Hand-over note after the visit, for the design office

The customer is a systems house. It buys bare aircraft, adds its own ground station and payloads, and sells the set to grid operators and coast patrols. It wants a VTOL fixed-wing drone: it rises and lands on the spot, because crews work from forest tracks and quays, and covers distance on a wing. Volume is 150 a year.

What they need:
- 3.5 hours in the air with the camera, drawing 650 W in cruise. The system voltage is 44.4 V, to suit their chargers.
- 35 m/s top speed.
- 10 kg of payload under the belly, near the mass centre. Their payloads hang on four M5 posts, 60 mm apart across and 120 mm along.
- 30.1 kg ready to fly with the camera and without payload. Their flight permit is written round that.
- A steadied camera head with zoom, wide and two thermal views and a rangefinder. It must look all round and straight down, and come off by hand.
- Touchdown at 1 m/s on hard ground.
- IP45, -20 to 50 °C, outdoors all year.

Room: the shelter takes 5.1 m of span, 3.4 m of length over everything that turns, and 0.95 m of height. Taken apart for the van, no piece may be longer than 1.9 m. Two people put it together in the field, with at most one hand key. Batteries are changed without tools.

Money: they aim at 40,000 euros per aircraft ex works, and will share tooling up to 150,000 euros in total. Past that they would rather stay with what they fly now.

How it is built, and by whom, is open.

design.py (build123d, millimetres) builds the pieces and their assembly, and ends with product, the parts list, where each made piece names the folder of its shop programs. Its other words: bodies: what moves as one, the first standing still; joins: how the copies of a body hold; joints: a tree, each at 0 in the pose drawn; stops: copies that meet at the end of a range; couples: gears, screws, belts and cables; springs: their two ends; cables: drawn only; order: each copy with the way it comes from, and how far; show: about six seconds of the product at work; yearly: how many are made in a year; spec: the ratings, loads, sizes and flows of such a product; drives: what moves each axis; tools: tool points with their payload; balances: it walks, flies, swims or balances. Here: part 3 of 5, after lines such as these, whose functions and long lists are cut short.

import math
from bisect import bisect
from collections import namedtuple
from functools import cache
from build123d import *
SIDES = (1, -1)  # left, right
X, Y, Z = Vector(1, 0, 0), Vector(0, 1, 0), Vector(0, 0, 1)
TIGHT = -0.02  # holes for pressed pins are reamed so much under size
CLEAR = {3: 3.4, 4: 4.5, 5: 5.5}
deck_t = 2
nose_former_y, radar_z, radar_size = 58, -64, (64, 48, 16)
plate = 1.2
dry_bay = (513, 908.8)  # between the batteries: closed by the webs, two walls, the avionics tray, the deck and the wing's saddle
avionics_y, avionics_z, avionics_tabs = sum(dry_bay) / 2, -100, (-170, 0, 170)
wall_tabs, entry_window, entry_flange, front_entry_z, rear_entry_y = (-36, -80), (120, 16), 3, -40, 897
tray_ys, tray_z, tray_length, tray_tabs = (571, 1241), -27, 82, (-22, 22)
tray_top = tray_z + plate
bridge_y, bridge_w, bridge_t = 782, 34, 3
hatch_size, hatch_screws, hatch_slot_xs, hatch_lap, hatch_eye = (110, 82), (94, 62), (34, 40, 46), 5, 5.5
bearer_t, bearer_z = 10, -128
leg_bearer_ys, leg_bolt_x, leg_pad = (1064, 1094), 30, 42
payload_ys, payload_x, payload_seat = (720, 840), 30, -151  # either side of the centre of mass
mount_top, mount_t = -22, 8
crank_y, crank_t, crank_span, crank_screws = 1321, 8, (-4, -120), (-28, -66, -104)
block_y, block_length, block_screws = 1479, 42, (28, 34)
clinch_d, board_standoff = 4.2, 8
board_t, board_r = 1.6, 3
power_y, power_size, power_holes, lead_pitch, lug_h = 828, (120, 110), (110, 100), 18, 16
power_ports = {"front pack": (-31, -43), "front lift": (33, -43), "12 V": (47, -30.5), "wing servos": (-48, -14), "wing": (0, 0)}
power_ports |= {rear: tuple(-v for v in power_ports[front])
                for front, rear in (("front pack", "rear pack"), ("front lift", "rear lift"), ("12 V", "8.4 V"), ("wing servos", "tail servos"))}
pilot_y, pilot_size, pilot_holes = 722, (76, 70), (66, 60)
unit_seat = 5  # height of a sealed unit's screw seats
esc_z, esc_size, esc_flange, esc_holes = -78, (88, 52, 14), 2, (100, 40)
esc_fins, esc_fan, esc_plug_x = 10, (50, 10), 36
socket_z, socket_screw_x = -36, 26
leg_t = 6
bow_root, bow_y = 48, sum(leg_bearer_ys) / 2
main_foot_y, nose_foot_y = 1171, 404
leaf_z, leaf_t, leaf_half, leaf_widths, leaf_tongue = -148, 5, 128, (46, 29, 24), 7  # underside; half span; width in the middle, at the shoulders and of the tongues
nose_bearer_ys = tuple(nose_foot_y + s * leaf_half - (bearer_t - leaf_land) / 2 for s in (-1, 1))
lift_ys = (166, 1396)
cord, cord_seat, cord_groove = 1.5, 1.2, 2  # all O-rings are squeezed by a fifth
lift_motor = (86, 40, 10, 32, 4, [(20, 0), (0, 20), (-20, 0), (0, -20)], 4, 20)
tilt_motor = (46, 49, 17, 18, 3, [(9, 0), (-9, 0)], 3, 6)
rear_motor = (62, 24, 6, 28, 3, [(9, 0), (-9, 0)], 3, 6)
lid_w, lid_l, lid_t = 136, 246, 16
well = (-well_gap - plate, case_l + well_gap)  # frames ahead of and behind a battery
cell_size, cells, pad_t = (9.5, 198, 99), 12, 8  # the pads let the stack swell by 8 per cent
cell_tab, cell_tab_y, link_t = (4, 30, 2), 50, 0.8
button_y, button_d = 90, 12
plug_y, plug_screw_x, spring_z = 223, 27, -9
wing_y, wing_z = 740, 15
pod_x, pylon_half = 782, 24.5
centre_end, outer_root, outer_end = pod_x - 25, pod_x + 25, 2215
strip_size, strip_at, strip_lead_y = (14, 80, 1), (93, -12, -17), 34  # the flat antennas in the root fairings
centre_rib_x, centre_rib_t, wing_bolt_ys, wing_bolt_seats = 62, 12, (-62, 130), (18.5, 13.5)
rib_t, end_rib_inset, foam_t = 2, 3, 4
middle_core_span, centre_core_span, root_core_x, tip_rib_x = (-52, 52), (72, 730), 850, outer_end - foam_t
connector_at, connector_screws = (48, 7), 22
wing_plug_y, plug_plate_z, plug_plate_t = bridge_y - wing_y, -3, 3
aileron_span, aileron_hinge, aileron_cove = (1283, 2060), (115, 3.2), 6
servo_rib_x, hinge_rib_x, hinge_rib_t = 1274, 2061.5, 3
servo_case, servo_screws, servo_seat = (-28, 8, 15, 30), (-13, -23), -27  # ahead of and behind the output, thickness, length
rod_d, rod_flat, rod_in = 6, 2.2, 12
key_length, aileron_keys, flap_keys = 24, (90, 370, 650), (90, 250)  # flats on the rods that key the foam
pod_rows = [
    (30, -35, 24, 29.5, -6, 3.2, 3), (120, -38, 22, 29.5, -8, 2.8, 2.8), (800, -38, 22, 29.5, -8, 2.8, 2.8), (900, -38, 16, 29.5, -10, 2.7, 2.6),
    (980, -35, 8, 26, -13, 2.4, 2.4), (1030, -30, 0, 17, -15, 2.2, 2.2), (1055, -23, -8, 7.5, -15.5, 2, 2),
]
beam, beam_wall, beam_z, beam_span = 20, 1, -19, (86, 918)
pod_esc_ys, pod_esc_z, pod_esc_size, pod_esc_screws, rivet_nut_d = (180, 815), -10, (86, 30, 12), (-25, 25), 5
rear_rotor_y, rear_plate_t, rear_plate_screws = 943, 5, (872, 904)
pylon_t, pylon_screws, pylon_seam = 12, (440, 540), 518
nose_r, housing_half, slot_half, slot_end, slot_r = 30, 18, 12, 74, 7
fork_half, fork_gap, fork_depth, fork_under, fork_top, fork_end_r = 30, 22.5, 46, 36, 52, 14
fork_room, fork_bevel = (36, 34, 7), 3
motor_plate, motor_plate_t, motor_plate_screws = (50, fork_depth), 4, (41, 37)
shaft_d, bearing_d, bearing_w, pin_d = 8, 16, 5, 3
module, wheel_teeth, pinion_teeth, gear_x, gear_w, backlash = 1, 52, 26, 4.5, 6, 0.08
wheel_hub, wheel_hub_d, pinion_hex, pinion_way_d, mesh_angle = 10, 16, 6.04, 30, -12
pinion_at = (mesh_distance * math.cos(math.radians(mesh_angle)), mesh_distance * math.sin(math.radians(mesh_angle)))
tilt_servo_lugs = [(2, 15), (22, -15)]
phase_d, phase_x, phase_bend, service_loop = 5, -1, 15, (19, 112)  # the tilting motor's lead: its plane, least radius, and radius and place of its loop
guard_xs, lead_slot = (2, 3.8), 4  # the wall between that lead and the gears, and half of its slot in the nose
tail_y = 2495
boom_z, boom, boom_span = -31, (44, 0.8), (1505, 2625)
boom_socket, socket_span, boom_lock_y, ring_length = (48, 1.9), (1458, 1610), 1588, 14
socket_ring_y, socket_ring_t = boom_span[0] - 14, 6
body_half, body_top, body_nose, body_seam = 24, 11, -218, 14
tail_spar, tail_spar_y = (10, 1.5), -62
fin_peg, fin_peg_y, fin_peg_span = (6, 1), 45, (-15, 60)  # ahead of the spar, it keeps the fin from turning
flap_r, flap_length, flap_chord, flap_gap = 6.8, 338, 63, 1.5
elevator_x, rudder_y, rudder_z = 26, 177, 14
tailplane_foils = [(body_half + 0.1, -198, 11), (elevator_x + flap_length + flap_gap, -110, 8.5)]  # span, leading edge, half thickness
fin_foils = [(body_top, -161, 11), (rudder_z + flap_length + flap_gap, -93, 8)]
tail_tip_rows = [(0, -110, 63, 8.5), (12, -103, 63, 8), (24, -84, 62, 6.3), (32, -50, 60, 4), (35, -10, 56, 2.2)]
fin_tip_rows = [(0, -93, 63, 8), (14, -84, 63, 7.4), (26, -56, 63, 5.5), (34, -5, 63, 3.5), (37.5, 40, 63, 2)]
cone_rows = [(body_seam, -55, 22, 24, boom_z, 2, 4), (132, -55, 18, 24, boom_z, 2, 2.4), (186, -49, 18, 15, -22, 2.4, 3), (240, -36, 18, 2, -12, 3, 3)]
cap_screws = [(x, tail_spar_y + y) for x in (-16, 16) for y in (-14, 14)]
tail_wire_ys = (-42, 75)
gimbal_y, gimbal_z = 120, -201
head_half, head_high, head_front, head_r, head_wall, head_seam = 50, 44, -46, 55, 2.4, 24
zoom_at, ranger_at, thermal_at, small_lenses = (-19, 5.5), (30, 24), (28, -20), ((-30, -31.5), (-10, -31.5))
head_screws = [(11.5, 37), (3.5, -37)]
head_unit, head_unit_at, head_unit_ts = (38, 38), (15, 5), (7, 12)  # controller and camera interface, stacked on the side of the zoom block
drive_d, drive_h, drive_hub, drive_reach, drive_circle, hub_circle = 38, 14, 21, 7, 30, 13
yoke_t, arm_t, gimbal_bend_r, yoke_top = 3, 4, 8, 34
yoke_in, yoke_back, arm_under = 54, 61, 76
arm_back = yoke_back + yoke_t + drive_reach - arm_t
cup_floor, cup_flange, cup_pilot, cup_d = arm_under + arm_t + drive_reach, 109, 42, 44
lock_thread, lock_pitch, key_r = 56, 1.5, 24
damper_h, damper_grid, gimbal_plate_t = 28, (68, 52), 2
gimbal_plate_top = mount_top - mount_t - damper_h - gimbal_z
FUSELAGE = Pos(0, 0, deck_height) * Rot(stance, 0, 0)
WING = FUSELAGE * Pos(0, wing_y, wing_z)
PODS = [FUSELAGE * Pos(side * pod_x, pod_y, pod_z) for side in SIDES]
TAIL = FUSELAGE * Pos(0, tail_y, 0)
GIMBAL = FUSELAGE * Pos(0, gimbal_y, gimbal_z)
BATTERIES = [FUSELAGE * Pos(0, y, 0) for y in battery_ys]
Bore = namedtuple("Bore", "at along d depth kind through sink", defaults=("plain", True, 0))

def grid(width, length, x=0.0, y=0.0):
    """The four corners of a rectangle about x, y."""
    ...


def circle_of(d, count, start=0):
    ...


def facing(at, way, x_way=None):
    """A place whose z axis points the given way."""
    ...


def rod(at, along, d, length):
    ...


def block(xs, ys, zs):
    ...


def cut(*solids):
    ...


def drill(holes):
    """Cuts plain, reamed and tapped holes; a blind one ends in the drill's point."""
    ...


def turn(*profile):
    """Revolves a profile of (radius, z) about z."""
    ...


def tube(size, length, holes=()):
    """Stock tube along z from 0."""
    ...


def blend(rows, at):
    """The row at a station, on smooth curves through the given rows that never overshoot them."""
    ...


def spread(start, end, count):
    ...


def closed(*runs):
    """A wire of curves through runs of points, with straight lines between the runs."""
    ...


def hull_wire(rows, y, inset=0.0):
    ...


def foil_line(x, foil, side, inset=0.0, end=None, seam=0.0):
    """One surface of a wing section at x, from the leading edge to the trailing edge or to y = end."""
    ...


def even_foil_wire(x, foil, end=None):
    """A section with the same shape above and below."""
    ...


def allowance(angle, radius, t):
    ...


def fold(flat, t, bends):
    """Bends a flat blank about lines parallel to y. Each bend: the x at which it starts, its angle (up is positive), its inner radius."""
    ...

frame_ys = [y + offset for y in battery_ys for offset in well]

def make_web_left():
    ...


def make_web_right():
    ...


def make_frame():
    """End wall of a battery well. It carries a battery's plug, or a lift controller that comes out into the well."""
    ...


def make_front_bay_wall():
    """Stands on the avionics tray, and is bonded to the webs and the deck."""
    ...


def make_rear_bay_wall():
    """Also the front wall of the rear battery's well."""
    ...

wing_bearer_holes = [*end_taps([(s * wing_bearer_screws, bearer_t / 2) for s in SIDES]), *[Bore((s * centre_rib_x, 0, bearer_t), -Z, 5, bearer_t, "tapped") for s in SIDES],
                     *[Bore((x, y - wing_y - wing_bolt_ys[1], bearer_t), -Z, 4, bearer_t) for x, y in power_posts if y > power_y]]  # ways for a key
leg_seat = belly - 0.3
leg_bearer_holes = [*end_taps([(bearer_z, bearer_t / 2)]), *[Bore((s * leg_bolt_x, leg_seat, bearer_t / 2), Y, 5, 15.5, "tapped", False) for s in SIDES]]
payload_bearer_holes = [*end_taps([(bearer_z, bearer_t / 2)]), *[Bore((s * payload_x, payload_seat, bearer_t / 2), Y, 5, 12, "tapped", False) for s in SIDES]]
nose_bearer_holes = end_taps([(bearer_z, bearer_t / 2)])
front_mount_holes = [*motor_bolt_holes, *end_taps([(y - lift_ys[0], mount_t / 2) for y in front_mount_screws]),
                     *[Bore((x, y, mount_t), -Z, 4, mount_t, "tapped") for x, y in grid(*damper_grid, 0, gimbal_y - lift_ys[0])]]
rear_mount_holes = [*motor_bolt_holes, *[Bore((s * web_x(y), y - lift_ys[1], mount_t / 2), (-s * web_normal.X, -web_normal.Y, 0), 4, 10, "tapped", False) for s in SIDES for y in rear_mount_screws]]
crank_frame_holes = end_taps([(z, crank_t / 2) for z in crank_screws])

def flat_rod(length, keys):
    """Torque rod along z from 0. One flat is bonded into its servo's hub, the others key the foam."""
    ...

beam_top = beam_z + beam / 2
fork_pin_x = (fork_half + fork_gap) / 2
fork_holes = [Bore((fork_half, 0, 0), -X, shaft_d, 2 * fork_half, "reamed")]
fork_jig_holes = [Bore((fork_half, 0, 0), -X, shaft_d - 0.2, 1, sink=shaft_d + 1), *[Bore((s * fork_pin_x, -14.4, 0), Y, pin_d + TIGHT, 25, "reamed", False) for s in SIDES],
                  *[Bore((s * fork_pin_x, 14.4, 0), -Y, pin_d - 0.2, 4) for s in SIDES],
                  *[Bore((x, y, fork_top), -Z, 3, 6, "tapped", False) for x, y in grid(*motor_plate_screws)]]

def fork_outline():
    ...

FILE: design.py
def make_tilt_fork():
    outline = Plane.YZ * fork_outline()
    with BuildPart() as fork:
        extrude(outline, fork_half, both=True)
        chamfer(fork.edges().filter_by(Axis.Y).group_by(Axis.Z)[-1], fork_bevel)
        cut(block((-fork_gap, fork_gap), (-30, 30), (-20, fork_under)))
        with BuildSketch(Plane.XY.offset(fork_under)):
            RectangleRounded(*fork_room)
        extrude(amount=fork_top - fork_under, mode=Mode.SUBTRACT)
        drill(fork_holes + fork_jig_holes)
    return fork.part


motor_plate_holes = [Bore((x, y, motor_plate_t), -Z, CLEAR[3], motor_plate_t) for x, y in (*grid(tilt_motor[3], tilt_motor[3]), *grid(*motor_plate_screws))]


def make_tilt_motor_plate():
    """The back of the fork. Its four screws stand clear of the motor, which comes off with it."""
    with BuildPart() as part:
        with BuildSketch():
            RectangleRounded(*motor_plate, 2)
            Circle(6.5, mode=Mode.SUBTRACT)
        extrude(amount=motor_plate_t)
        drill(motor_plate_holes)
    return part.part


wheel_pin_x = gear_x - wheel_hub / 2
mesh_way = Vector(0, *pinion_at).normalized()
shaft_fit = shaft_d - 0.02
tilt_shaft_holes = [*[Bore((-shaft_d / 2, 0, s * fork_pin_x), X, pin_d, shaft_d, "reamed") for s in SIDES],
                    Bore((-mesh_way.Y * shaft_d / 2, -mesh_way.Z * shaft_d / 2, wheel_pin_x), (mesh_way.Y, mesh_way.Z, 0), pin_d, shaft_d, "reamed")]


def make_tilt_shaft():
    with BuildPart() as shaft:
        Cylinder(shaft_fit / 2, 2 * fork_half + 2)
        chamfer(shaft.edges().filter_by(GeomType.CIRCLE), 0.5)
        drill(tilt_shaft_holes)
    return shaft.part


spacer, spacer_length = (10.5, 1.2), fork_gap - housing_half - 1.05


def make_tilt_spacer():
    """Between a bearing's inner ring and the fork."""
    return tube(spacer, spacer_length)


def gear_outline(teeth):
    """Involute teeth of 20 degrees, one of them on +x."""
    pitch_r, pressure = module * teeth / 2, math.radians(20)
    base_r, root_r, tip_r = pitch_r * math.cos(pressure), pitch_r - 1.25 * module, pitch_r + module
    involute = lambda a: math.tan(a) - a
    half = lambda r: (math.pi * module / 2 - backlash) / (2 * pitch_r) + involute(pressure) - involute(math.acos(min(base_r / r, 1)))
    at = lambda r, a: Vector(r * math.cos(a), r * math.sin(a))
    edges = []
    for k in range(teeth):
        a, following = 2 * math.pi * k / teeth, 2 * math.pi * (k + 1) / teeth
        rising, falling = ([at(r, a + s * half(r)) for r in (root_r, pitch_r, tip_r)] for s in (-1, 1))
        edges += [Edge.make_three_point_arc(*rising), Edge.make_three_point_arc(rising[2], at(tip_r, a), falling[2]), Edge.make_three_point_arc(*falling[::-1]),
                  Edge.make_three_point_arc(falling[0], at(root_r, (a + following) / 2), at(root_r, following - half(root_r)))]
    return Face(Wire(edges))


tilt_wheel_holes = [Bore((-wheel_hub_d / 2, 0, -wheel_hub / 2), X, pin_d + TIGHT, wheel_hub_d, "reamed")]


def make_tilt_wheel():
    with BuildPart() as wheel:
        extrude(gear_outline(wheel_teeth), gear_w, dir=Z)
        add(rod((0, 0, 0), -Z, wheel_hub_d, wheel_hub))
        cut(rod((0, 0, gear_w), -Z, shaft_d, gear_w + wheel_hub))
        drill(tilt_wheel_holes)
    return wheel.part


def make_tilt_pinion():
    """Set on the servo's 6 mm hexagon with retaining compound, which takes up the play."""
    with BuildPart() as pinion:
        extrude(gear_outline(pinion_teeth), gear_w, dir=Z)
        with BuildSketch():
            RegularPolygon(pinion_hex / 2, 6, major_radius=False)
        extrude(amount=gear_w, mode=Mode.SUBTRACT)
    return pinion.part


def make_nose_cover():
    """Closes the clevis over the gears: a slot for the motor's lead above, the cooling inlet below.
    In cruise the lead lies on its saddle, clear of the wheel's hub, and its guard keeps it off the teeth."""
    wall, hub_room, forward = 2.5, wheel_hub_d / 2 + 1, (Align.MAX, Align.CENTER)
    with BuildPart() as cover:
        with BuildSketch(Plane.YZ):
            Circle(nose_r)
            Circle(nose_r - wall, mode=Mode.SUBTRACT)
            with Locations((0, -nose_r - 1)):
                Rectangle(40, 2 * nose_r + 2, align=(Align.MIN, Align.MIN), mode=Mode.SUBTRACT)
            with Locations((0, -nose_r)):
                Rectangle(22, wall, align=(Align.MIN, Align.MIN))
        extrude(amount=slot_half - 0.05, both=True)
        with BuildSketch(Plane.YZ.offset(guard_xs[0])):
            Circle(nose_r - 1)
            Circle(hub_room, mode=Mode.SUBTRACT)
            Rectangle(nose_r, 2 * nose_r, align=forward, mode=Mode.INTERSECT)
        extrude(amount=guard_xs[1] - guard_xs[0])
        with BuildSketch(Plane.YZ.offset(guard_xs[0])):
            Circle(phase_bend - phase_d / 2)
            Circle(hub_room, mode=Mode.SUBTRACT)
            Rectangle(nose_r, nose_r, align=(Align.MAX, Align.MIN), mode=Mode.INTERSECT)
        extrude(amount=-2 * phase_d)
        cut(block((-lead_slot, guard_xs[0]), (-40, 5), (-3, 40)).cut(rod((-slot_half, 0, 0), X, 2 * phase_bend, 2 * slot_half)), block((-8.5, 8.5), (-40, -13), (-40, -9)))
        cut(block((-lead_slot, lead_slot), (-40, 5), (-3, 40)).cut(rod((-slot_half, 0, 0), X, 2 * nose_r - 2, 2 * slot_half)))
    return cover.part


def make_gear_cover():
    """Roofs the gears from the nose cover to the shell; its guard keeps the motor's lead off the teeth."""
    wall, knee = 2.4, Vector(0, nose_r).rotate(Axis.Z, -18)
    end, inward, foot = Vector(pod_rows[0][0] - 0.5, pod_rows[0][2] - 2), 1 - wall / nose_r, wheel_hub_d / 2 + 1
    with BuildPart() as cover:
        with BuildSketch(Plane.YZ):
            with BuildLine():
                RadiusArc((0, nose_r), knee, nose_r)
                Polyline(knee, end, end - knee * (1 - inward), knee * inward)
                RadiusArc(knee * inward, (0, nose_r - wall), wall - nose_r)
                Line((0, nose_r - wall), (0, nose_r))
            make_face()
        extrude(amount=slot_half - 0.05, both=True)
        with BuildSketch(Plane.YZ.offset(guard_xs[0])):
            Polygon((0, foot), (end.X - 2, foot), (end.X - 2, end.Y - 0.5), (knee.X, knee.Y - 1), (0, nose_r - 1), align=None)
        extrude(amount=guard_xs[1] - guard_xs[0])
        cut(block((-lead_slot, guard_xs[0]), (-1, 11), (0, 40)))
    return cover.part


# ---------------------------------------------------------------- Tail

fin_spar_y = rudder_y + tail_spar_y
boom_holes = [
    Bore((0, boom[0] / 2, boom_lock_y - boom_span[0]), -Y, CLEAR[5], 2),
    *[Bore((0, -boom[0] / 2, tail_y + y - boom_span[0]), Y, 8, 2) for y in tail_wire_ys[:1]],
    Bore((0, -boom[0] / 2, tail_y + fin_peg_y - boom_span[0]), Y, fin_peg[0] + 0.1, 2),
    Bore((0, -boom[0] / 2, tail_y + fin_spar_y - boom_span[0]), Y, tail_spar[0] + 0.1, boom[0]),
]


def make_boom():
    return tube(boom, boom_span[1] - boom_span[0], boom_holes)


ring_r = boom[0] / 2 - boom[1] - 0.05
boom_ring_holes = [Bore((0, ring_r, ring_length / 2), -Y, 5, ring_r - 11, "tapped")]


def make_boom_ring():
    """One takes the lock screw, the other the tail's plug."""
    with BuildPart() as ring:
        turn((12.05, 0), (ring_r - 0.5, 0), (ring_r, 0.5), (ring_r, ring_length - 0.5), (ring_r - 0.5, ring_length), (12.05, ring_length))
        drill(boom_ring_holes)
    return ring.part


tip_socket = 12
tail_spar_half = tailplane_foils[1][0] + tip_socket
fin_spar_span = (boom_z - boom[0] / 2 - 1, fin_foils[1][0] + tip_socket)


def tip_pin_hole(z):
    return Bore((0, tail_spar[0] / 2, z), -Y, pin_d + TIGHT, tail_spar[0], "reamed")


tail_spar_holes = [tip_pin_hole(z) for z in (tip_socket / 2, 2 * tail_spar_half - tip_socket / 2)]
fin_spar_holes = [tip_pin_hole(fin_spar_span[1] - fin_spar_span[0] - tip_socket / 2)]


def make_tail_spar():
    return tube(tail_spar, 2 * tail_spar_half, tail_spar_holes)


def make_fin_spar():
    return tube(tail_spar, fin_spar_span[1] - fin_spar_span[0], fin_spar_holes)


def tail_panel(foils):
    """Spans along x, with its flap's hinge at y = 0; moulded over its spar."""
    sections = [even_foil_wire(x, (front, flap_chord, height), -flap_r - 1) for x, front, height in foils]
    with BuildPart() as panel:
        add(Solid.make_loft(sections, ruled=True))
        cut(rod((0, tail_spar_y, 0), X, tail_spar[0], 400))
    return panel.part


def make_tailplane_half():
    return tail_panel(tailplane_foils)


def make_fin_peg():
    return tube(fin_peg, fin_peg_span[1] - fin_peg_span[0])


def fin_peg_insert():
    return rod((fin_peg_span[0], fin_peg_y - rudder_y, 0), X, fin_peg[0], fin_peg_span[1] - fin_peg_span[0])


def make_fin():
    """Moulded over its peg as well. Peg and spar pass through the cone into the boom, and its root is bonded on the cone."""
    panel = tail_panel(fin_foils)
    with BuildPart() as fin:
        add(panel)
        cut(fin_peg_insert())
    return fin.part


def make_tail_flap():
    """Either half of the elevator, or the rudder; moulded over its rod."""
    insert = flap_insert()
    with BuildPart() as flap:
        with BuildSketch(Plane.YZ):
            with BuildLine():
                Polyline((0, flap_r), (flap_chord, 1.5), (flap_chord, -1.5), (0, -flap_r))
                ThreePointArc((0, -flap_r), (-flap_r, 0), (0, flap_r))
            make_face()
        extrude(amount=flap_length)
        cut(insert)
    return flap.part


flap_rod_span = (-20, flap_length + 9)


def make_flap_rod():
    return flat_rod(flap_rod_span[1] - flap_rod_span[0], flap_keys)


def flap_insert():
    return facing((flap_rod_span[0], 0, 0), X, Y) * make_flap_rod()


def tail_tip(rows):
    """Pinned on the spar's end, it holds the flap's outer bearing; with the pin driven out, tip and flap come off."""
    stations = [rows[-1][0] * math.sin(a) / math.sin(1.3) for a in spread(0, 1.3, 13)]
    sections = [even_foil_wire(x, blend(rows, x)[1:]) for x in stations]
    with BuildPart() as tip:
        add(Solid.make_loft(sections))
        cut(rod((0, tail_spar_y, 0), X, tail_spar[0] + 0.2, tip_socket + 0.3), rod((0, 0, 0), X, 8.1, 9), rod((tip_socket / 2, tail_spar_y, -10), Z, pin_d + 0.1, 20))
        with BuildSketch(Plane.YZ):
            with Locations((-31, 0)):
                SlotOverall(44, 8)
            with Locations((20, 0)):
                SlotOverall(26, 4)
        extrude(amount=20, mode=Mode.SUBTRACT)
    return tip.part


def make_tail_tip():
    return tail_tip(tail_tip_rows)


def make_fin_tip():
    return tail_tip(fin_tip_rows)


def tail_body_plan():
    with BuildSketch() as plan:
        with Locations((0, body_nose + 20)):
            Ellipse(body_half, 20)
            Rectangle(2 * body_half, body_seam - body_nose - 20, align=(Align.CENTER, Align.MIN))
    return plan.sketch


def tail_body_seats():
    """What saddle and cap leave free between them: the spar, the elevator's servo with its hub and rods, and its lead."""
    front, back, thick, length = servo_case
    return [rod((-30, tail_spar_y, 0), X, tail_spar[0] + 0.1, 60), rod((-30, 0, 0), X, 7, 60), rod((-19, 0, 0), X, 12.4, 38),
            block((-length / 2 - 0.1, length / 2 + 0.1), (front - 0.1, back + 0.1), (-thick / 2 - 0.05, thick / 2 + 0.05)),
            block((-7, 7), (tail_wire_ys[0] - 7, front), (-20, 5))]


def make_tail_saddle():
    plan = tail_body_plan()
    with BuildPart() as saddle:
        extrude(plan, -24)
        cut(rod((0, body_nose - 5, boom_z), Y, boom[0] + 0.2, 250))
        with BuildSketch(Plane.YZ):  # the chin is cut back, to leave a blunt rim on the boom
            Polygon((body_nose, -8), (body_nose, -24), (body_nose + 14, -24), align=None)
        extrude(amount=body_half, both=True, mode=Mode.SUBTRACT)
        with BuildSketch():
            with Locations((0, -170), (0, -113)):
                RectangleRounded(2 * body_half - 4, 54, 4)
        extrude(amount=-30, mode=Mode.SUBTRACT)
        cut(*tail_body_seats(), *[rod((x, y, 0), -Z, 2.3, 11) for x, y in cap_screws])
    return saddle.part


cap_screw_seat = 4


def make_tail_cap():
    """The middle of the tailplane: it shuts the spar and the servo into the saddle."""
    _, front, height = tailplane_foils[0]
    foil = (body_nose, flap_chord, height + 0.3)
    crest = body_nose + 0.3 * (flap_chord - body_nose)
    nose = foil_line(-body_half, foil, 1, 0, crest)
    side = Face(closed(nose, [Vector(-body_half, body_seam, nose[-1].Z)], [Vector(-body_half, body_seam, 0)]))
    plan = tail_body_plan()
    with BuildPart() as cap:
        extrude(plan, body_top)
        extrude(side, 2 * body_half + 2, dir=X, mode=Mode.INTERSECT)
        with BuildSketch():
            with Locations((0, -127)):
                RectangleRounded(2 * body_half - 4, 82, 4)
        extrude(amount=body_top - 2.6, mode=Mode.SUBTRACT)
        cut(*tail_body_seats())
        for x, y in cap_screws:
            cut(rod((x, y, 0), Z, 3.2, cap_screw_seat), rod((x, y, cap_screw_seat), Z, 6.4, body_top))
    return cap.part


rudder_servo_z = rudder_z + flap_rod_span[0] + rod_in - 3
plug_screw_at = (servo_case[2] / 2 + 3, rudder_y - 19, -38)


def cone_body():
    return Solid.make_loft([hull_wire(cone_rows, y) for y in spread(cone_rows[0][0], cone_rows[-1][0], 12)])


def servo_shaft(play, top):
    """The rudder's servo goes up this shaft, from below."""
    front, back, thick, _ = servo_case
    return block((-thick / 2 - play, thick / 2 + play), (rudder_y + front - play, rudder_y + back + play), (-60, top))


def make_tail_cone():
    """Sleeves the boom's end, carries the fin and houses the rudder's servo."""
    boom_end, servo_front, outside = boom_span[1] - tail_y, rudder_y + servo_case[0], cone_body()
    with BuildPart() as cone:
        add(outside)
        split(bisect_by=Plane.XY.offset(body_top), keep=Keep.BOTTOM)
        cut(rod((0, 0, boom_z), Y, boom[0] + 0.2, boom_end + 0.3), rod((0, boom_end, boom_z), Y, 28, servo_front - boom_end - 2))
        cut(block((-15, 15), (0, fin_spar_y - 10), (-20, body_top - 3)))
        cut(rod((0, fin_peg_y, 0), Z, fin_peg[0] + 0.2, body_top))
        cut(rod((0, fin_spar_y, -60), Z, tail_spar[0] + 0.2, 80), servo_shaft(0.1, rudder_servo_z), rod((0, rudder_y, 0), Z, 12, body_top))
        cut(block((-4, 4), (boom_end, servo_front + 1), (-30, -12)), block((-2.5, 2.5), (servo_front - 5, servo_front + 1), (-60, -12)))  # the servo's lead goes up with it, and on into the boom
        cut(rod(plug_screw_at, -X, 3.2, 4), rod(plug_screw_at, X, 6.4, body_half))
    return cone.part


def make_rudder_servo_plug():
    """Holds the servo up in the cone."""
    top, outside = rudder_servo_z - servo_case[3] - 0.25, cone_body()
    with BuildPart() as plug:
        add(outside)
        add(servo_shaft(0, top), mode=Mode.INTERSECT)
        cut(block((-10, 10), (rudder_y - 7, rudder_y + 10), (top - 4, top)), rod(plug_screw_at, -X, 2.3, 14.5))
    return plug.part


# ---------------------------------------------------------------- Gimbal

drive_screws, hub_screws = circle_of(drive_circle, 4, 45), circle_of(hub_circle, 3, 90)
socket_top = gimbal_plate_top - gimbal_plate_t
socket_screws = circle_of(32, 4, 45)


def make_gimbal_plate():
    """Hangs on four dampers."""
    with BuildPart() as part:
        with BuildSketch():
            RectangleRounded(damper_grid[0] + 14, damper_grid[1] + 14, 7)
            Circle(8, mode=Mode.SUBTRACT)
            with Locations(*grid(*damper_grid)):
                Circle(CLEAR[4] / 2, mode=Mode.SUBTRACT)
            with Locations(*socket_screws):
                Circle(CLEAR[3] / 2, mode=Mode.SUBTRACT)
            with Locations(*[(x, y + 1.5) for x, y in grid(lift_motor[3], lift_motor[3], 0, lift_ys[0] - gimbal_y) if y < damper_grid[1]]):  # ways for the lift motor's screws
                Circle(6.5, mode=Mode.SUBTRACT)
        extrude(amount=gimbal_plate_t)
    return part.part


socket_h, socket_roof, thread_length = socket_top - cup_flange, 5, 9
gimbal_socket_holes = [*[Bore((x, y, socket_h), -Z, 3, socket_roof, "tapped") for x, y in socket_screws], Bore((0, key_r, 0), Z, 2 + TIGHT, 5, "reamed", False)]


def make_gimbal_socket():
    """M56 x 1.5 for the lock ring, and a key pin that clocks the gimbal."""
    r, bore = lock_thread / 2, cup_pilot / 2 + 0.03
    with BuildPart() as socket:
        turn((bore + 0.5, 0), (r - 1, 0), (r, 1), (r, thread_length), (23, thread_length), (23, socket_h), (6, socket_h), (6, socket_h - socket_roof),
             (bore, socket_h - socket_roof), (bore, 0.5))
        drill(gimbal_socket_holes)
    return socket.part


cup_rim = cup_flange - cup_floor
cup_groove_z, cup_groove_r = cup_rim - 4.5, cup_d / 2 + 0.3 - cord_seat
gimbal_cup_holes = [*[Bore((x, y, -yoke_t), Z, 3, yoke_t, "tapped") for x, y in drive_screws], Bore((0, key_r, cup_rim), -Z, 2.2, 3)]

def make_gimbal_cup():
    """Holds the pan motor; its pilot enters the socket, and the lock ring, braked by an O-ring, pulls its flange home."""
    r, pilot, bore = cup_d / 2, cup_pilot / 2 - 0.02, drive_d / 2 + 0.5
    low, high = cup_groove_z - cord_groove / 2, cup_groove_z + cord_groove / 2
    with BuildPart() as cup:
        turn((drive_hub / 2 + 0.5, -yoke_t), (r, -yoke_t), (r, low), (cup_groove_r, low), (cup_groove_r, high), (r, high),
             (r, cup_rim - 3), (26.5, cup_rim - 3), (26.5, cup_rim), (pilot, cup_rim), (pilot, cup_rim + 5.5),
             (pilot - 0.5, cup_rim + 6), (bore, cup_rim + 6), (bore, 0), (drive_hub / 2 + 0.5, 0))
        drill(gimbal_cup_holes)
    return cup.part


ring_lip, ring_outside = -3, 62  # the lock ring's lip, from the socket's face
lip_bore, lip_lead, lip_lead_angle = cup_d + 0.6, 1, 20  # the lip's lead-in takes it over the O-ring
lip_mouth = lip_bore + 2 * lip_lead * math.tan(math.radians(lip_lead_angle))


def make_lock_ring():
    """Knurled where it stands out under the nose."""
    r, outside = lock_thread / 2, ring_outside / 2
    with BuildPart() as ring:
        turn((r + 0.5, -24), (outside - 0.5, -24), (outside, -23.5), (outside, thread_length), (r, thread_length), (r, 1), (r + 0.3, 1), (r + 0.3, ring_lip), (lip_mouth / 2, ring_lip),
             (lip_bore / 2, ring_lip - lip_lead), (lip_bore / 2, ring_lip - 3), (r + 0.5, ring_lip - 3))
    return ring.part


arm_bends = [(arm_back - gimbal_bend_r, -90, gimbal_bend_r)]
arm_roll = arm_bends[0][0] + allowance(90, gimbal_bend_r, arm_t) + arm_under - gimbal_bend_r
gimbal_arm_holes = [*[Bore((x, y, arm_under + arm_t), -Z, 3, arm_t, "tapped") for x, y in hub_screws], *[Bore((x, arm_back + arm_t, z), -Y, 3, arm_t, "tapped") for x, z in drive_screws]]
ARM_BLANK = Plane((0, 0, arm_under), Y, Z)


def arm_blank():
    with BuildSketch() as blank:
        with Locations((arm_roll / 2, 0)):
            SlotCenterToCenter(arm_roll, drive_d)
        Circle(3, mode=Mode.SUBTRACT)
        with Locations((arm_roll, 0)):
            Circle(drive_hub / 2 + 0.5, mode=Mode.SUBTRACT)
    return blank.sketch


def make_gimbal_arm():
    """From the pan motor round the camera to the roll motor."""
    bent = ARM_BLANK * fold(arm_blank(), arm_t, arm_bends)
    with BuildPart() as arm:
        add(bent)
        drill(gimbal_arm_holes)
    return arm.part


yoke_bends = [(yoke_in - gimbal_bend_r, -90, gimbal_bend_r)]
yoke_corner = yoke_bends[0][0] + allowance(90, gimbal_bend_r, yoke_t)
yoke_pitch = yoke_corner + yoke_back - gimbal_bend_r
yoke_holes = [*[Bore((x, yoke_back + yoke_t, z), -Y, 3, yoke_t, "tapped") for x, z in hub_screws],
              *[Bore((s * (yoke_in + yoke_t), y, z), -X * s, 3, yoke_t, "tapped") for s in SIDES for y, z in drive_screws]]
YOKE_BLANK = Plane((0, yoke_back, 0), -X, Y)


def yoke_blank():
    """Half of it."""
    r = drive_d / 2
    with BuildSketch() as blank:
        Polygon((0, -r), (yoke_pitch, -r), (yoke_pitch, r), (yoke_corner + 12, yoke_top), (0, yoke_top), align=None)
        with Locations((yoke_pitch, 0)):
            Circle(r)
            Circle(drive_hub / 2 + 0.5, mode=Mode.SUBTRACT)
        Circle(3, mode=Mode.SUBTRACT)
    return blank.sketch


def make_gimbal_yoke():
    half = YOKE_BLANK * fold(yoke_blank(), yoke_t, yoke_bends)
    with BuildPart() as yoke:
        add(half)
        mirror(about=Plane.YZ)
        drill(yoke_holes)
    return yoke.part


pivot_t, pivot_seat = 9, 5
pitch_pivot_holes = [Bore((x, y, pivot_t), -Z, CLEAR[3], pivot_t) for x, y in drive_screws]
pitch_pivot_pockets = [Bore((x, y, pivot_t), -Z, 6, pivot_t - pivot_seat) for x, y in drive_screws]


def make_pitch_pivot():
    """Faces the pitch motor: its stub carries the head's second bearing."""
    shoulder = head_half - yoke_in - yoke_t
    with BuildPart() as pivot:
        turn((0, shoulder - 5), (4.5, shoulder - 5), (4.99, shoulder - 4.5), (4.99, shoulder), (6.2, shoulder), (6.2, -2.5), (drive_hub / 2 + 0.4, -2.5), (drive_hub / 2 + 0.4, 0),
             (drive_d / 2, 0), (drive_d / 2, pivot_t - 0.5), (drive_d / 2 - 0.5, pivot_t), (0, pivot_t))
        drill(pitch_pivot_holes + pitch_pivot_pockets)
    return pivot.part


pitch_seat_d, pitch_seat_depth = 19.1, 5


def head_body(inset):
    with BuildPart() as body:
        with BuildSketch(Plane.XZ.offset(-head_front - inset)):
            RectangleRounded(2 * (head_half - inset), 2 * (head_high - inset), 9 - inset)
        extrude(amount=-120)
        with BuildSketch(Plane.YZ):
            Circle(head_r - inset)
            Rectangle(60, 100, align=(Align.MAX, Align.CENTER))
        extrude(amount=60, both=True, mode=Mode.INTERSECT)
    return body.part


def make_head_front():
    outside, room = head_body(0), head_body(head_wall)
    with BuildPart() as front:
        add(outside)
        chamfer(front.faces().sort_by(Axis.Y)[0].edges(), 1.5)
        cut(room)
        add([rod((head_half - 1, 0, 0), -X, 22, 4), rod((1 - head_half, 0, 0), X, 25, 5)])
        for x, z in head_screws:
            add([rod((x, head_front + 1, z), Y, 8, 80), block((x - 1.5, x + 1.5), (head_front + 1, head_seam), (z, math.copysign(head_high - 1, z)))])
            cut(rod((x, head_seam, z), -Y, 2.3, 11))
        split(bisect_by=Plane.XZ.offset(-head_seam), keep=Keep.TOP)
        cut(rod((-head_half, 0, 0), X, pitch_seat_d, pitch_seat_depth), rod((-head_half, 0, 0), X, 16.5, 7), rod((-head_half, 17, 0), X, 5, 4))
        cut(*[rod((head_half, y, z), -X, 4, 6) for y, z in hub_screws], rod((head_half, 0, 0), -X, 5, 6))
        with BuildSketch(Plane.XZ.offset(-head_front - head_wall)):
            for at, d in ((zoom_at, 46), (thermal_at, 36), *[(at, 15) for at in small_lenses]):
                with Locations(at):
                    Circle(d / 2 + 0.1)
            with Locations(ranger_at):
                RectangleRounded(21.2, 27.2, 5.1)
        extrude(amount=5, mode=Mode.SUBTRACT)
    return front.part


head_screw_seat = head_seam + 4


def make_head_rear():
    outside, room = head_body(0), head_body(head_wall)
    with BuildPart() as rear:
        add(outside)
        cut(room)
        for x, z in head_screws:
            add([rod((x, head_seam, z), Y, 9.6, 30).intersect(head_body(1))[0]])
            cut(rod((x, head_seam, z), Y, 3.2, 4), rod((x, head_screw_seat, z), Y, 6.4, 40), block((x - 3.2, x + 3.2), (head_seam + 10.5, head_r), (z, 2 * z)))
        split(bisect_by=Plane.XZ.offset(-head_seam), keep=Keep.BOTTOM)
    return rear.part


# ---------------------------------------------------------------- Boards

def board(size, holes):
    with BuildPart() as part:
        with BuildSketch():
            RectangleRounded(*size, board_r)
            with Locations(*grid(*holes)):
                Circle(1.6, mode=Mode.SUBTRACT)
        extrude(amount=board_t)
    return part.part


def make_power_board():
    return board(power_size, power_holes)


def make_flight_controller():
    return board(pilot_size, pilot_holes)


# ---------------------------------------------------------------- Bought parts

def screw(d, length, head_d, head_h, style):
    """Origin under the head, shank toward -z."""
    r, top = head_d / 2, {"cap": head_d / 2 - 0.25, "button": 0.4 * d, "pan": 0.33 * head_d}[style]
    shoulder = {"cap": 0.9, "button": 0.3, "pan": 0.55}[style] * head_h
    dome = [(0.75 * r, 0.75 * head_h)] if style == "button" else []
    with BuildPart() as part:
        turn((0, -length), (0.38 * d, -length), (d / 2, 0.12 * d - length), (d / 2, 0), (r, 0), (r, shoulder), *dome, (top, head_h), (0, head_h))
        with BuildSketch(Plane.XY.offset(head_h)):
            RegularPolygon(0.32 * d, 6, major_radius=False)
        extrude(amount=-0.35 * d, mode=Mode.SUBTRACT)
    return part.part


def cap_screw(d, length):
    return screw(d, length, {3: 5.5, 4: 7}[d], d, "cap")


def button_screw(d, length):
    return screw(d, length, 1.9 * d, 0.55 * d, "button")


def tapping_screw(length):
    return screw(2.9, length, 5.5, 2.4, "pan")


def thumb_screw(length):
    """M5, with a ring that folds up for the fingers (0.8 N m) and a socket for a 4 mm key (3 N m)."""
    with BuildPart() as part:
        turn((0, -length), (1.9, -length), (2.5, 0.6 - length), (2.5, 0), (8, 0), (8, 4), (5, 4), (5, 6.5), (4.5, 7), (0, 7))
        with BuildSketch(Plane.XY.offset(4.4)):
            Circle(8)
            Circle(5.6, mode=Mode.SUBTRACT)
            with Locations((0, 1.5)):
                Rectangle(20, 10, align=(Align.CENTER, Align.MIN), mode=Mode.SUBTRACT)
        extrude(amount=2.2)
        add(rod((-7, 0, 5.5), X, 1.6, 14))
        with BuildSketch(Plane.XY.offset(7)):
            RegularPolygon(2, 6, major_radius=False)
        extrude(amount=-4, mode=Mode.SUBTRACT)
    return part.part


def dowel(d, length):
    with BuildPart() as pin:
        Cylinder(d / 2, length, align=(Align.CENTER, Align.CENTER, Align.MIN))
        chamfer(pin.edges().filter_by(GeomType.CIRCLE), 0.1 * d)
    return pin.part


def ring(bore, outside, height):
    return tube((outside, (outside - bore) / 2), height)


def flanged(bore, outside, height, flange_d, flange_h):
    """Its flange lies below z = 0."""
    with BuildPart() as part:
        turn((bore / 2, -flange_h), (flange_d / 2, -flange_h), (flange_d / 2, 0), (outside / 2, 0), (outside / 2, height), (bore / 2, height))
    return part.part


def damper(d, height, thread, stud=0):
    """Rubber bobbin, tapped below, with a stud or a second tapped hole on top."""
    with BuildPart() as part:
        turn((0, 0), (d / 2, 0), (d / 2, 0.25 * height), (0.36 * d, height / 2), (d / 2, 0.75 * height), (d / 2, height), (0, height))
        cut(rod((0, 0, 0), Z, thread, 0.45 * height))
        if stud:
            add(rod((0, 0, height), Z, thread, stud))
        else:
            cut(rod((0, 0, height), -Z, thread, 0.45 * height))
    return part.part


def o_ring(bore):
    with BuildPart() as part:
        Torus((bore + cord) / 2, cord / 2)
    return part.part


def clinch_nut():
    return turned((1.5, -0.9), (clinch_d / 2, -0.9), (clinch_d / 2, 0), (3.15, 0), (3.15, 1.5), (1.5, 1.5))


def finned_unit(size, fins, screws=(), centre=0.0):
    """A sealed unit that stands on z = 0, with cooling fins on its back; its screws go in between the fins."""
    length, width = size[0] - 6, size[1] - 6
    with BuildPart() as unit:
        with BuildSketch():
            with Locations((0, centre)):
                RectangleRounded(size[0], size[1], 3)
        extrude(amount=size[2])
        with BuildSketch(Plane.XY.offset(size[2])):
            with Locations(*[(x, centre) for x in spread(1 - length / 2, length / 2 - 1, round(length / 6))]):
                Rectangle(2, width)
        extrude(amount=fins)
        for x, y in screws:
            cut(rod((x, y, 0), Z, CLEAR[3], unit_seat), rod((x, y, unit_seat), Z, 6.4, size[2] + fins))
    return unit.part


def lift_controller():
    """Its flange lies below z = 0. Its fan and its two sockets stand on its back, so that it passes its window."""
    side, depth = esc_fan
    back = esc_size[2] + esc_fins
    body = finned_unit((side + 6, *esc_size[1:]), esc_fins)
    with BuildPart() as unit:
        with BuildSketch():
            RectangleRounded(esc_holes[0] + 8, esc_size[1], 3)
            with Locations(*grid(*esc_holes)):
                Circle(CLEAR[3] / 2, mode=Mode.SUBTRACT)
        extrude(amount=-esc_flange)
        with BuildSketch():
            RectangleRounded(*esc_size[:2], 3)
        extrude(amount=esc_size[2])
        add([body, *[block((s * esc_plug_x - 7, s * esc_plug_x + 7), (-16, 16), (0, back)) for s in SIDES]])
        with BuildSketch(Plane.XY.offset(back)):
            RectangleRounded(side, side, 4)
            Circle(side / 2 - 1.5, mode=Mode.SUBTRACT)
            Circle(12)
            Rectangle(side, 2)
            Rectangle(2, side)
        extrude(amount=depth)
    return unit.part


def cable_entry(leads):
    """Split frame with rubber inserts, which is closed round leads that have their plugs on. Its flange stands on z = 0."""
    with BuildPart() as entry:
        with BuildSketch():
            RectangleRounded(entry_window[0] + 2 * entry_flange, entry_window[1] + 2 * entry_flange, 3)
        extrude(amount=3)
        with BuildSketch():
            RectangleRounded(entry_window[0] - 0.3, entry_window[1] - 0.3, 3)
        extrude(amount=-4)
        cut(*[rod((x, 0, -4), Z, d + 0.3, 7) for x, d in leads.values()])
    return entry.part


def servo_body():
    """Thin wing servo: the output's axis is z, and the face that it is screwed by lies at z = 0."""
    front, back, thick, length = servo_case
    with BuildPart() as case:
        add(block((front, back), (-thick / 2, thick / 2), (-length, 0)))
        fillet(case.edges().filter_by(Axis.Z), 2)
        cut(rod((0, 0, 0), -Z, 11.2, length))
        for x in servo_screws:
            cut(rod((x, 0, 0), -Z, CLEAR[3], length), rod((x, 0, servo_seat), -Z, 6, length))
    return case.part


def servo_hub():
    with BuildPart() as hub:
        with BuildSketch(Plane.XY.offset(3)):
            Circle(5.5)
            Circle(rod_d / 2 + 0.02, mode=Mode.SUBTRACT)
            with Locations((rod_flat + 0.02, 0)):
                Rectangle(1, 5, align=(Align.MIN, Align.CENTER))
        extrude(amount=-servo_case[3] - 6)
    return hub.part


def tilt_servo_body():
    """The output's axis is z; the lugs bear on z = 0."""
    with BuildPart() as case:
        with BuildSketch(Plane.XY.offset(-7)):
            with Locations((10, 0)):
                RectangleRounded(40, 20, 3)
        extrude(amount=7 + housing_half + 3)
        with BuildSketch():
            for x, y in tilt_servo_lugs:
                with Locations((x, y / 2)):
                    SlotCenterToCenter(abs(y), 8, rotation=90)
        extrude(amount=-2.5)
        cut(*[rod((x, y, 0), -Z, CLEAR[3], 3) for x, y in tilt_servo_lugs], rod((0, 0, 10), Z, 10.2, 20))
    return case.part


def tilt_servo_output():
    seat = housing_half + gear_x
    with BuildPart() as output:
        add(rod((0, 0, 10.2), Z, 10, seat - 10.2))
        with BuildSketch(Plane.XY.offset(seat)):
            RegularPolygon(3, 6, major_radius=False)
        extrude(amount=gear_w - 0.2)
        cut(rod((0, 0, seat + gear_w), -Z, 3, 8))
    return output.part


def gimbal_motor_stator():
    """Ring motor: its mounting face lies at z = 0, and all screws go in from its back."""
    with BuildPart() as stator:
        turn((drive_hub / 2 + 0.2, 0), (drive_d / 2, 0), (drive_d / 2, drive_h - 0.8), (drive_d / 2 - 0.8, drive_h), (drive_hub / 2 + 0.2, drive_h))
        for x, y in drive_screws:
            cut(rod((x, y, 0), Z, 3.2, drive_h), rod((x, y, 9), Z, 5.8, drive_h))
    return stator.part


def gimbal_motor_rotor():
    with BuildPart() as rotor:
        turn((3, -drive_reach), (drive_hub / 2, -drive_reach), (drive_hub / 2, drive_h - 0.5), (3, drive_h - 0.5))
        for x, y in hub_screws:
            cut(rod((x, y, -drive_reach), Z, 3.2, 30), rod((x, y, 6), Z, 5.8, drive_h))
    return rotor.part


def camera_module(barrel, proud, body, recess=0.0):
    """Looks along +z; its shoulder bears on the inside of the head at z = 0."""
    with BuildPart() as camera:
        with BuildSketch():
            RectangleRounded(body[0], body[1], body[3])
        extrude(amount=-body[2])
        add(rod((0, 0, 0), Z, barrel, head_wall + proud))
        if recess:
            cut(rod((0, 0, head_wall + proud), -Z, recess, 2))
    return camera.part


def rangefinder():
    with BuildPart() as unit:
        add(block((-12, 12), (-15, 15), (-38, 0)))
        with BuildSketch():
            RectangleRounded(21, 27, 5)
        extrude(amount=head_wall + 0.5)
        cut(*[rod((0, s * 6.5, head_wall + 0.5), -Z, 10, 1.5) for s in SIDES])
    return unit.part


def potted_unit(height):
    with BuildPart() as unit:
        with BuildSketch():
            RectangleRounded(*head_unit, 3)
        extrude(amount=height)
    return unit.part


def pouch_cell():
    return Box(*cell_size, align=(Align.CENTER, Align.CENTER, Align.MIN))


def folded_tab():
    return Box(*cell_tab, align=(Align.CENTER, Align.CENTER, Align.MIN))


def battery_socket():
    """The pack's half, which hangs under z = 0: its contacts lie deep in two narrow slots, with the signal contacts between them."""
    with BuildPart() as socket:
        add([block((-32, 32), (-7, 7), (-4, 0)), block((-21, 21), (-5, 5), (-20, 0))])
        chamfer(socket.edges().group_by(Axis.Z)[0], 1)
        cut(block((-2.3, 2.3), (-2.3, 2.3), (-20, -13)), *[block((s * 3.7, s * 19.3), (-1, 1), (-20, -7)) for s in SIDES])
        cut(*[rod((s * plug_screw_x, 0, 0), -Z, 3.2, 4) for s in SIDES])
    return socket.part


def battery_plug():
    """The aircraft's half, with its back at y = 0. Its blades stand in a shroud too narrow for a finger; the short signal pins part first."""
    centre, floor, rim = plug_y - well[1] - plate, -lid_t - 20.5 - socket_z, -lid_t - 4.5 - socket_z
    with BuildPart() as plug:
        add([block((-32, 32), (0, 2 * centre), (-11, 5)), block((-23.5, 23.5), (0, 2 * centre), (0, rim))])
        cut(block((-21.4, 21.4), (centre - 5.4, centre + 5.4), (floor, rim)), *[rod((s * socket_screw_x, 0, 0), Y, 3, 7) for s in SIDES])
        add([block((-2, 2), (centre - 2, centre + 2), (floor, floor + 6)), *[block((s * 4, s * 19), (centre - 1, centre + 1), (floor, floor + 12)) for s in SIDES]])
    return plug.part


def tail_socket():
    """Shell of a floating socket; its flange stands on z = 0."""
    return turned((0, -12), (12, -12), (12, 0), (14.5, 0), (14.5, 2), (12, 2), (12, 7.5), (10.8, 7.5), (10.8, 0), (0, 0))


def tail_socket_insert():
    """Follows the plug 0.8 each way, so that the boom bears in its tube and not on the contacts."""
    return turned((0, 0), (10, 0), (10, 8), (9.6, 8), (9, 7), (9, 1), (0, 1))


def wing_socket():
    """Its funnel leads the wing's plug in from 6 off centre."""
    with BuildPart() as socket:
        turn((0, -12), (12, -12), (12, 0), (14.5, 0), (14.5, 2), (12, 2), (12, 8), (10.5, 8), (9, 6.5), (9, 1), (0, 1))
        turn((12, 2), (14, 2), (14, 10), (19.5, 21), (18, 21), (12.2, 10), (12.2, 7), (12, 7))
    return socket.part


def round_plug(length=ring_length):
    with BuildPart() as plug:
        turn((0, 1.5), (7.5, 1.5), (8.97, 3), (8.97, 8.2), (11, 8.2), (12, 9.2), (12, 8 + length), (0, 8 + length))
    return plug.part


def wing_plug():
    """Its hood stands on the plug plate, with an outlet toward each pod."""
    seat = wing_z + plug_plate_z + plug_plate_t - tray_top
    with BuildPart() as plug:
        add([round_plug(seat - 8), block((-18, 18), (-14, 14), (seat, seat + 14))])
    return plug.part


def power_button():
    """Its bezel stands on z = 0."""
    return turned((0, -13), (button_d / 2, -13), (button_d / 2, 0), (7, 0), (7, 1), (6.4, 1.6), (4.6, 1.6), (4.6, -3), (0, -3))


def vent_patch():
    return block((-9.5, 9.5), (-25, 25), (-0.3, 0))


def radar():
    """Looks along +z."""
    with BuildPart() as unit:
        with BuildSketch():
            RectangleRounded(*radar_size[:2], 5)
        extrude(amount=radar_size[2])
    return unit.part


def panel_plug():
    """Screwed behind a rib at z = 0; its nose points to +z."""
    with BuildPart() as plug:
        add(block((-26, 26), (-8, 8), (-14, 0)))
        with BuildSketch():
            SlotOverall(33.6, 7.6)
        extrude(amount=17)
        chamfer(plug.edges().group_by(Axis.Z)[-1], 1)
        cut(*[rod((s * connector_screws, 0, 0), -Z, 3, 7) for s in SIDES])
    return plug.part


def pylon_socket():
    with BuildPart() as socket:
        with BuildSketch():
            SlotOverall(42, 14)
        extrude(amount=22, both=True)
        for s in SIDES:
            with BuildSketch(Plane.XY.offset(s * 22)):
                SlotOverall(34, 8)
            extrude(amount=-s * 10, mode=Mode.SUBTRACT)
    return socket.part


def turned(*profile):
    with BuildPart() as part:
        turn(*profile)
    return part.part


def lamp():
    with BuildPart() as led:
        turn((0, 0), (2.9, 0), (2.9, 1), (2.5, 1), (2.5, 6.1), (1.8, 7.9), (0, 8.6))
        add(block((-1.5, 1.5), (-0.25, 0.25), (-4, 0)))
    return led.part


def satellite_antenna():
    """Stands on z = 0, on an M24 x 1 stem."""
    return turned((0, -8), (12, -8), (12, 0), (25, 0), (25, 12), (19, 18), (0, 18))


def nose_sensor():
    """Its domed face closes the nose."""
    return turned((0, -22), (8, -22), (8, 0), (11.8, 0), (10.5, 1.4), (7, 2.6), (4.5, 2.9), (4.5, -6), (0, -6))


def whip_antenna():
    return turned((0, -46), (1.2, -45.5), (1.4, -16), (2.05, -14), (2.05, 0), (0, 0))


def strip_antenna():
    return Box(*strip_size, align=(Align.CENTER, Align.CENTER, Align.MIN))


def pitot_probe():
    return turned((0.6, -12), (2.05, -12), (2.05, 56), (1.2, 60), (0.6, 60))


def gimbal_contacts():
    roof = socket_h - socket_roof - 6
    return turned((0, 0), (10, 0), (10, roof), (5.95, roof), (5.95, roof + socket_roof), (0, roof + socket_roof))


def lead_bush():
    """Grips a lead where it leaves a plate that stands on z = 0."""
    return turned((phase_d / 2, -10), (4, -10), (5, -2), (8, -2), (8, 0), (6.5, 0), (6.5, motor_plate_t - 0.5), (phase_d / 2, motor_plate_t - 0.5))


def pod_controller():
    return finned_unit(pod_esc_size, 7.5, [(x, 0) for x in pod_esc_screws], pod_esc_z - beam_z)


def management_board():
    """Potted; it hangs under z = 0."""
    with BuildPart() as unit:
        with BuildSketch():
            RectangleRounded(100, 72, 4)
        extrude(amount=-12)
    return unit.part


# ---------------------------------------------------------------- Places

def across(y):
    """For a flat piece that stands across the aircraft, with its back at y."""
    return facing((0, y, 0), -Y, X)


def spanwise(x, y=0.0, z=0.0, side=1):
    """For a piece whose z axis runs outboard from x, with its x axis aft."""
    return facing((side * x, y, z), X * side, Y)


def upright(x, y, z, side):
    """As spanwise, but with the piece's y axis up on either side."""
    return facing((side * x, y, z), X * side, Y * side)


def lengthwise(y, z=boom_z):
    """For a piece whose z axis runs aft from y, with its y axis down."""
    return facing((0, y, z), Y, X)


def within(frames, *places):
    """The same places in each of several frames."""
    return [frame * place for frame in frames for place in places]


def on_top(points, z):
    return [Pos(x, y, z) for x, y in points]


def from_below(points, z):
    return [Pos(x, y, z) * FLIP for x, y in points]


def screws_for(holes, grip):
    """Screws that go into these holes through a plate as thick as grip."""
    return [facing(Vector(hole.at) - Vector(hole.along) * grip, -Vector(hole.along)) for hole in holes]


def ribs_at(xs, t):
    """Ribs whose inboard faces lie at xs: the left wing's, then the right wing's."""
    return [WING * spanwise(x if side > 0 else -x - t) for side in SIDES for x in xs]


def copies(piece, places):
    return [place * piece for place in places]


FLIP, ABOUT_FACE, QUARTER = Rot(180, 0, 0), Rot(0, 0, 180), Rot(0, 0, 90)

FRONT_MOUNT, REAR_MOUNT = (FUSELAGE * Pos(0, y, mount_top - mount_t) for y in lift_ys)
WING_BEARERS = [FUSELAGE * Pos(0, wing_y + y, -deck_t - bearer_t) for y in wing_bolt_ys]
LEG_BEARERS, NOSE_BEARERS, PAYLOAD_BEARERS = ([FUSELAGE * across(y + bearer_t / 2) for y in ys] for ys in (leg_bearer_ys, nose_bearer_ys, payload_ys))
CRANK_FRAME = FUSELAGE * across(crank_y + crank_t / 2)
BOOM_BLOCK = FUSELAGE * lengthwise(block_y - block_length / 2)
TRAYS = [FUSELAGE * Pos(0, y, tray_z) for y in tray_ys]
BRIDGE = FUSELAGE * Pos(0, bridge_y, tray_top - bridge_t)
HATCHES = [FUSELAGE * Pos(0, y, -deck_t) for y in tray_ys]
vent_places = on_top([(s * hatch_slot_xs[1], 0) for s in SIDES], 0)
# Leads through the two cable entries of the dry bay: x and diameter
pack_d, lift_d = 8, 6.5  # 16 and 10 square millimetres, in silicone
front_leads = {"gimbal": (-55, 4), "radar": (-48, 3), "lift bus": (-41, 2.5), "pack +": (-13, pack_d), "pack bus": (0, 3), "pack -": (13, pack_d),
               "camera": (28, 2), "lift +": (42, lift_d), "lift -": (52, lift_d)}
rear_leads = {"antenna": (-55, 3), "lift +": (lead_pitch / 2 - power_ports["front lift"][0], lift_d), "lift -": (-lead_pitch / 2 - power_ports["front lift"][0], lift_d), "lift bus": (-10, 2.5),
              "pack bus": (0, 3), "pack +": (lead_pitch / 2 + power_ports["rear pack"][0], pack_d), "pack -": (power_ports["rear pack"][0] - lead_pitch / 2, pack_d), "tail": (54, 5)}
LIFT_ESCS = [FUSELAGE * facing((0, frame_ys[0] + plate, esc_z), -Y, X), FUSELAGE * facing((0, frame_ys[-1], esc_z), Y, X)]
BATTERY_PLUGS = within(BATTERIES, Pos(0, well[1] + plate, socket_z))
BOW = FUSELAGE * Pos(0, bow_y, leg_seat - leg_t)
NOSE_LEAF = FUSELAGE * Pos(0, nose_foot_y, leaf_z)
LIFT_MOTORS = [FUSELAGE * Pos(0, y, mount_top) for y in lift_ys]
STALKS = within(LIFT_MOTORS, Pos(0, 0, lift_motor[1]))
tray_under, pilot_damper_h = avionics_z - plate, 12
power_z, pilot_z = tray_under + board_standoff, avionics_z + pilot_damper_h
crosspieces = [(FRONT_MOUNT, front_mount_holes[4:8]), (REAR_MOUNT, rear_mount_holes[4:]), *[(at, wing_bearer_holes[:4]) for at in WING_BEARERS],
               *[(at, leg_bearer_holes[:2]) for at in LEG_BEARERS], *[(at, nose_bearer_holes[:2]) for at in NOSE_BEARERS], *[(at, payload_bearer_holes[:2]) for at in PAYLOAD_BEARERS],
               (CRANK_FRAME, crank_frame_holes)]
web_screw_places = [at * place for side in SIDES for at, holes in crosspieces for place in screws_for([h for h in holes if h.at[0] * side > 0], plate)]

end_rib_xs = (centre_end - end_rib_inset - rib_t, outer_root + end_rib_inset)
PANEL_PLUGS = [WING * at for side in SIDES for at in (spanwise(end_rib_xs[0], *connector_at, side), facing((side * (end_rib_xs[1] + rib_t), *connector_at), -X * side, Y))]
collar_x = pod_x + pylon_t / 2 + 0.2
PYLONS = [WING * spanwise(side * pod_x - pylon_t / 2) for side in SIDES]
POD_ESCS = [pod * upright(beam / 2, y, beam_z, -side) for pod, side in zip(PODS, SIDES) for y in pod_esc_ys]
MOTOR_PLATES = within(PODS, Pos(0, 0, fork_top))
TILT_MOTORS = within(MOTOR_PLATES, Pos(0, 0, motor_plate_t))
SPINNER_BASES = within(TILT_MOTORS, Pos(0, 0, tilt_motor[1]))
REAR_PLATES = within(PODS, Pos(0, rear_rotor_y, beam_top))
REAR_MOTORS = within(REAR_PLATES, Pos(0, 0, rear_plate_t))
REAR_HUBS = within(REAR_MOTORS, Pos(0, 0, rear_motor[1]))
TILT_SERVOS = within(PODS, spanwise(-housing_half, *pinion_at))
MESHED = Rot(0, 0, mesh_angle + 180 / pinion_teeth)
TILT_BEARINGS = within(PODS, *[facing((side * housing_half, 0, 0), -X * side, Y) for side in SIDES])
PLUG_PLATE = WING * Pos(0, wing_plug_y, plug_plate_z)
CENTRE_CORES = [WING * Pos(x, 0, 0) for x in (centre_core_span[0], -centre_core_span[1])]
airspeed_sensor = (24, 20, 9), (-33, 4.5)  # its size, and where it sits on the servo rib

FIN = TAIL * Pos(0, rudder_y, 0) * Rot(0, -90, 0)
TAILPLANES = [TAIL, TAIL * Rot(0, 180, 0)]
FLAPS = [*within(TAILPLANES, Pos(elevator_x, 0, 0)), FIN * Pos(rudder_z, 0, 0)]
AILERON_SERVOS = [WING * spanwise(servo_rib_x, *aileron_hinge, side) for side in SIDES]
SERVOS = [*AILERON_SERVOS, TAIL * spanwise(servo_case[3] / 2), FIN * spanwise(rudder_servo_z)]
TAIL_TIPS = within(FLAPS, Pos(flap_length + flap_gap, 0, 0))
BUSHES = [*[WING * spanwise(hinge_rib_x, *aileron_hinge, side) for side in SIDES], *within(TAIL_TIPS, spanwise(0))]
BOOM_PLUG = FUSELAGE * facing((0, socket_ring_y + socket_ring_t, boom_z), Y, X)

GIMBAL_MOTORS = [GIMBAL * Pos(0, 0, cup_floor), GIMBAL * facing((0, arm_back + arm_t, 0), Y, -X), GIMBAL * spanwise(yoke_in + yoke_t)]
PIVOT = GIMBAL * spanwise(yoke_in + yoke_t, side=-1)
zoom_body = (48, 48, 78, 8)
zoom_side = zoom_at[0] + zoom_body[0] / 2


def lens_places(*points):
    return [GIMBAL * facing((x, head_front + head_wall, z), -Y, X) for x, z in points]


if __name__ == "__main__":
    m3x6, m3x8, m3x12, m4x8, m4x10 = (button_screw(*size) for size in ((3, 6), (3, 8), (3, 12), (4, 8), (4, 10)))
    assembly = Compound(children=[
        FUSELAGE * make_web_left(),  # Web left-1
        FUSELAGE * make_web_right(),  # Web right-1
        *copies(make_frame(), [FUSELAGE * across(frame_ys[k] + plate) for k in (0, 1, 3)]),  # Frame
        FUSELAGE * across(dry_bay[0] + plate) * make_front_bay_wall(),  # Front bay wall-1
        FUSELAGE * across(dry_bay[1] + plate) * make_rear_bay_wall(),  # Rear bay wall-1
        FUSELAGE * Pos(0, 0, front_entry_z) * across(dry_bay[0]) * cable_entry(front_leads),  # Front cable entry-1
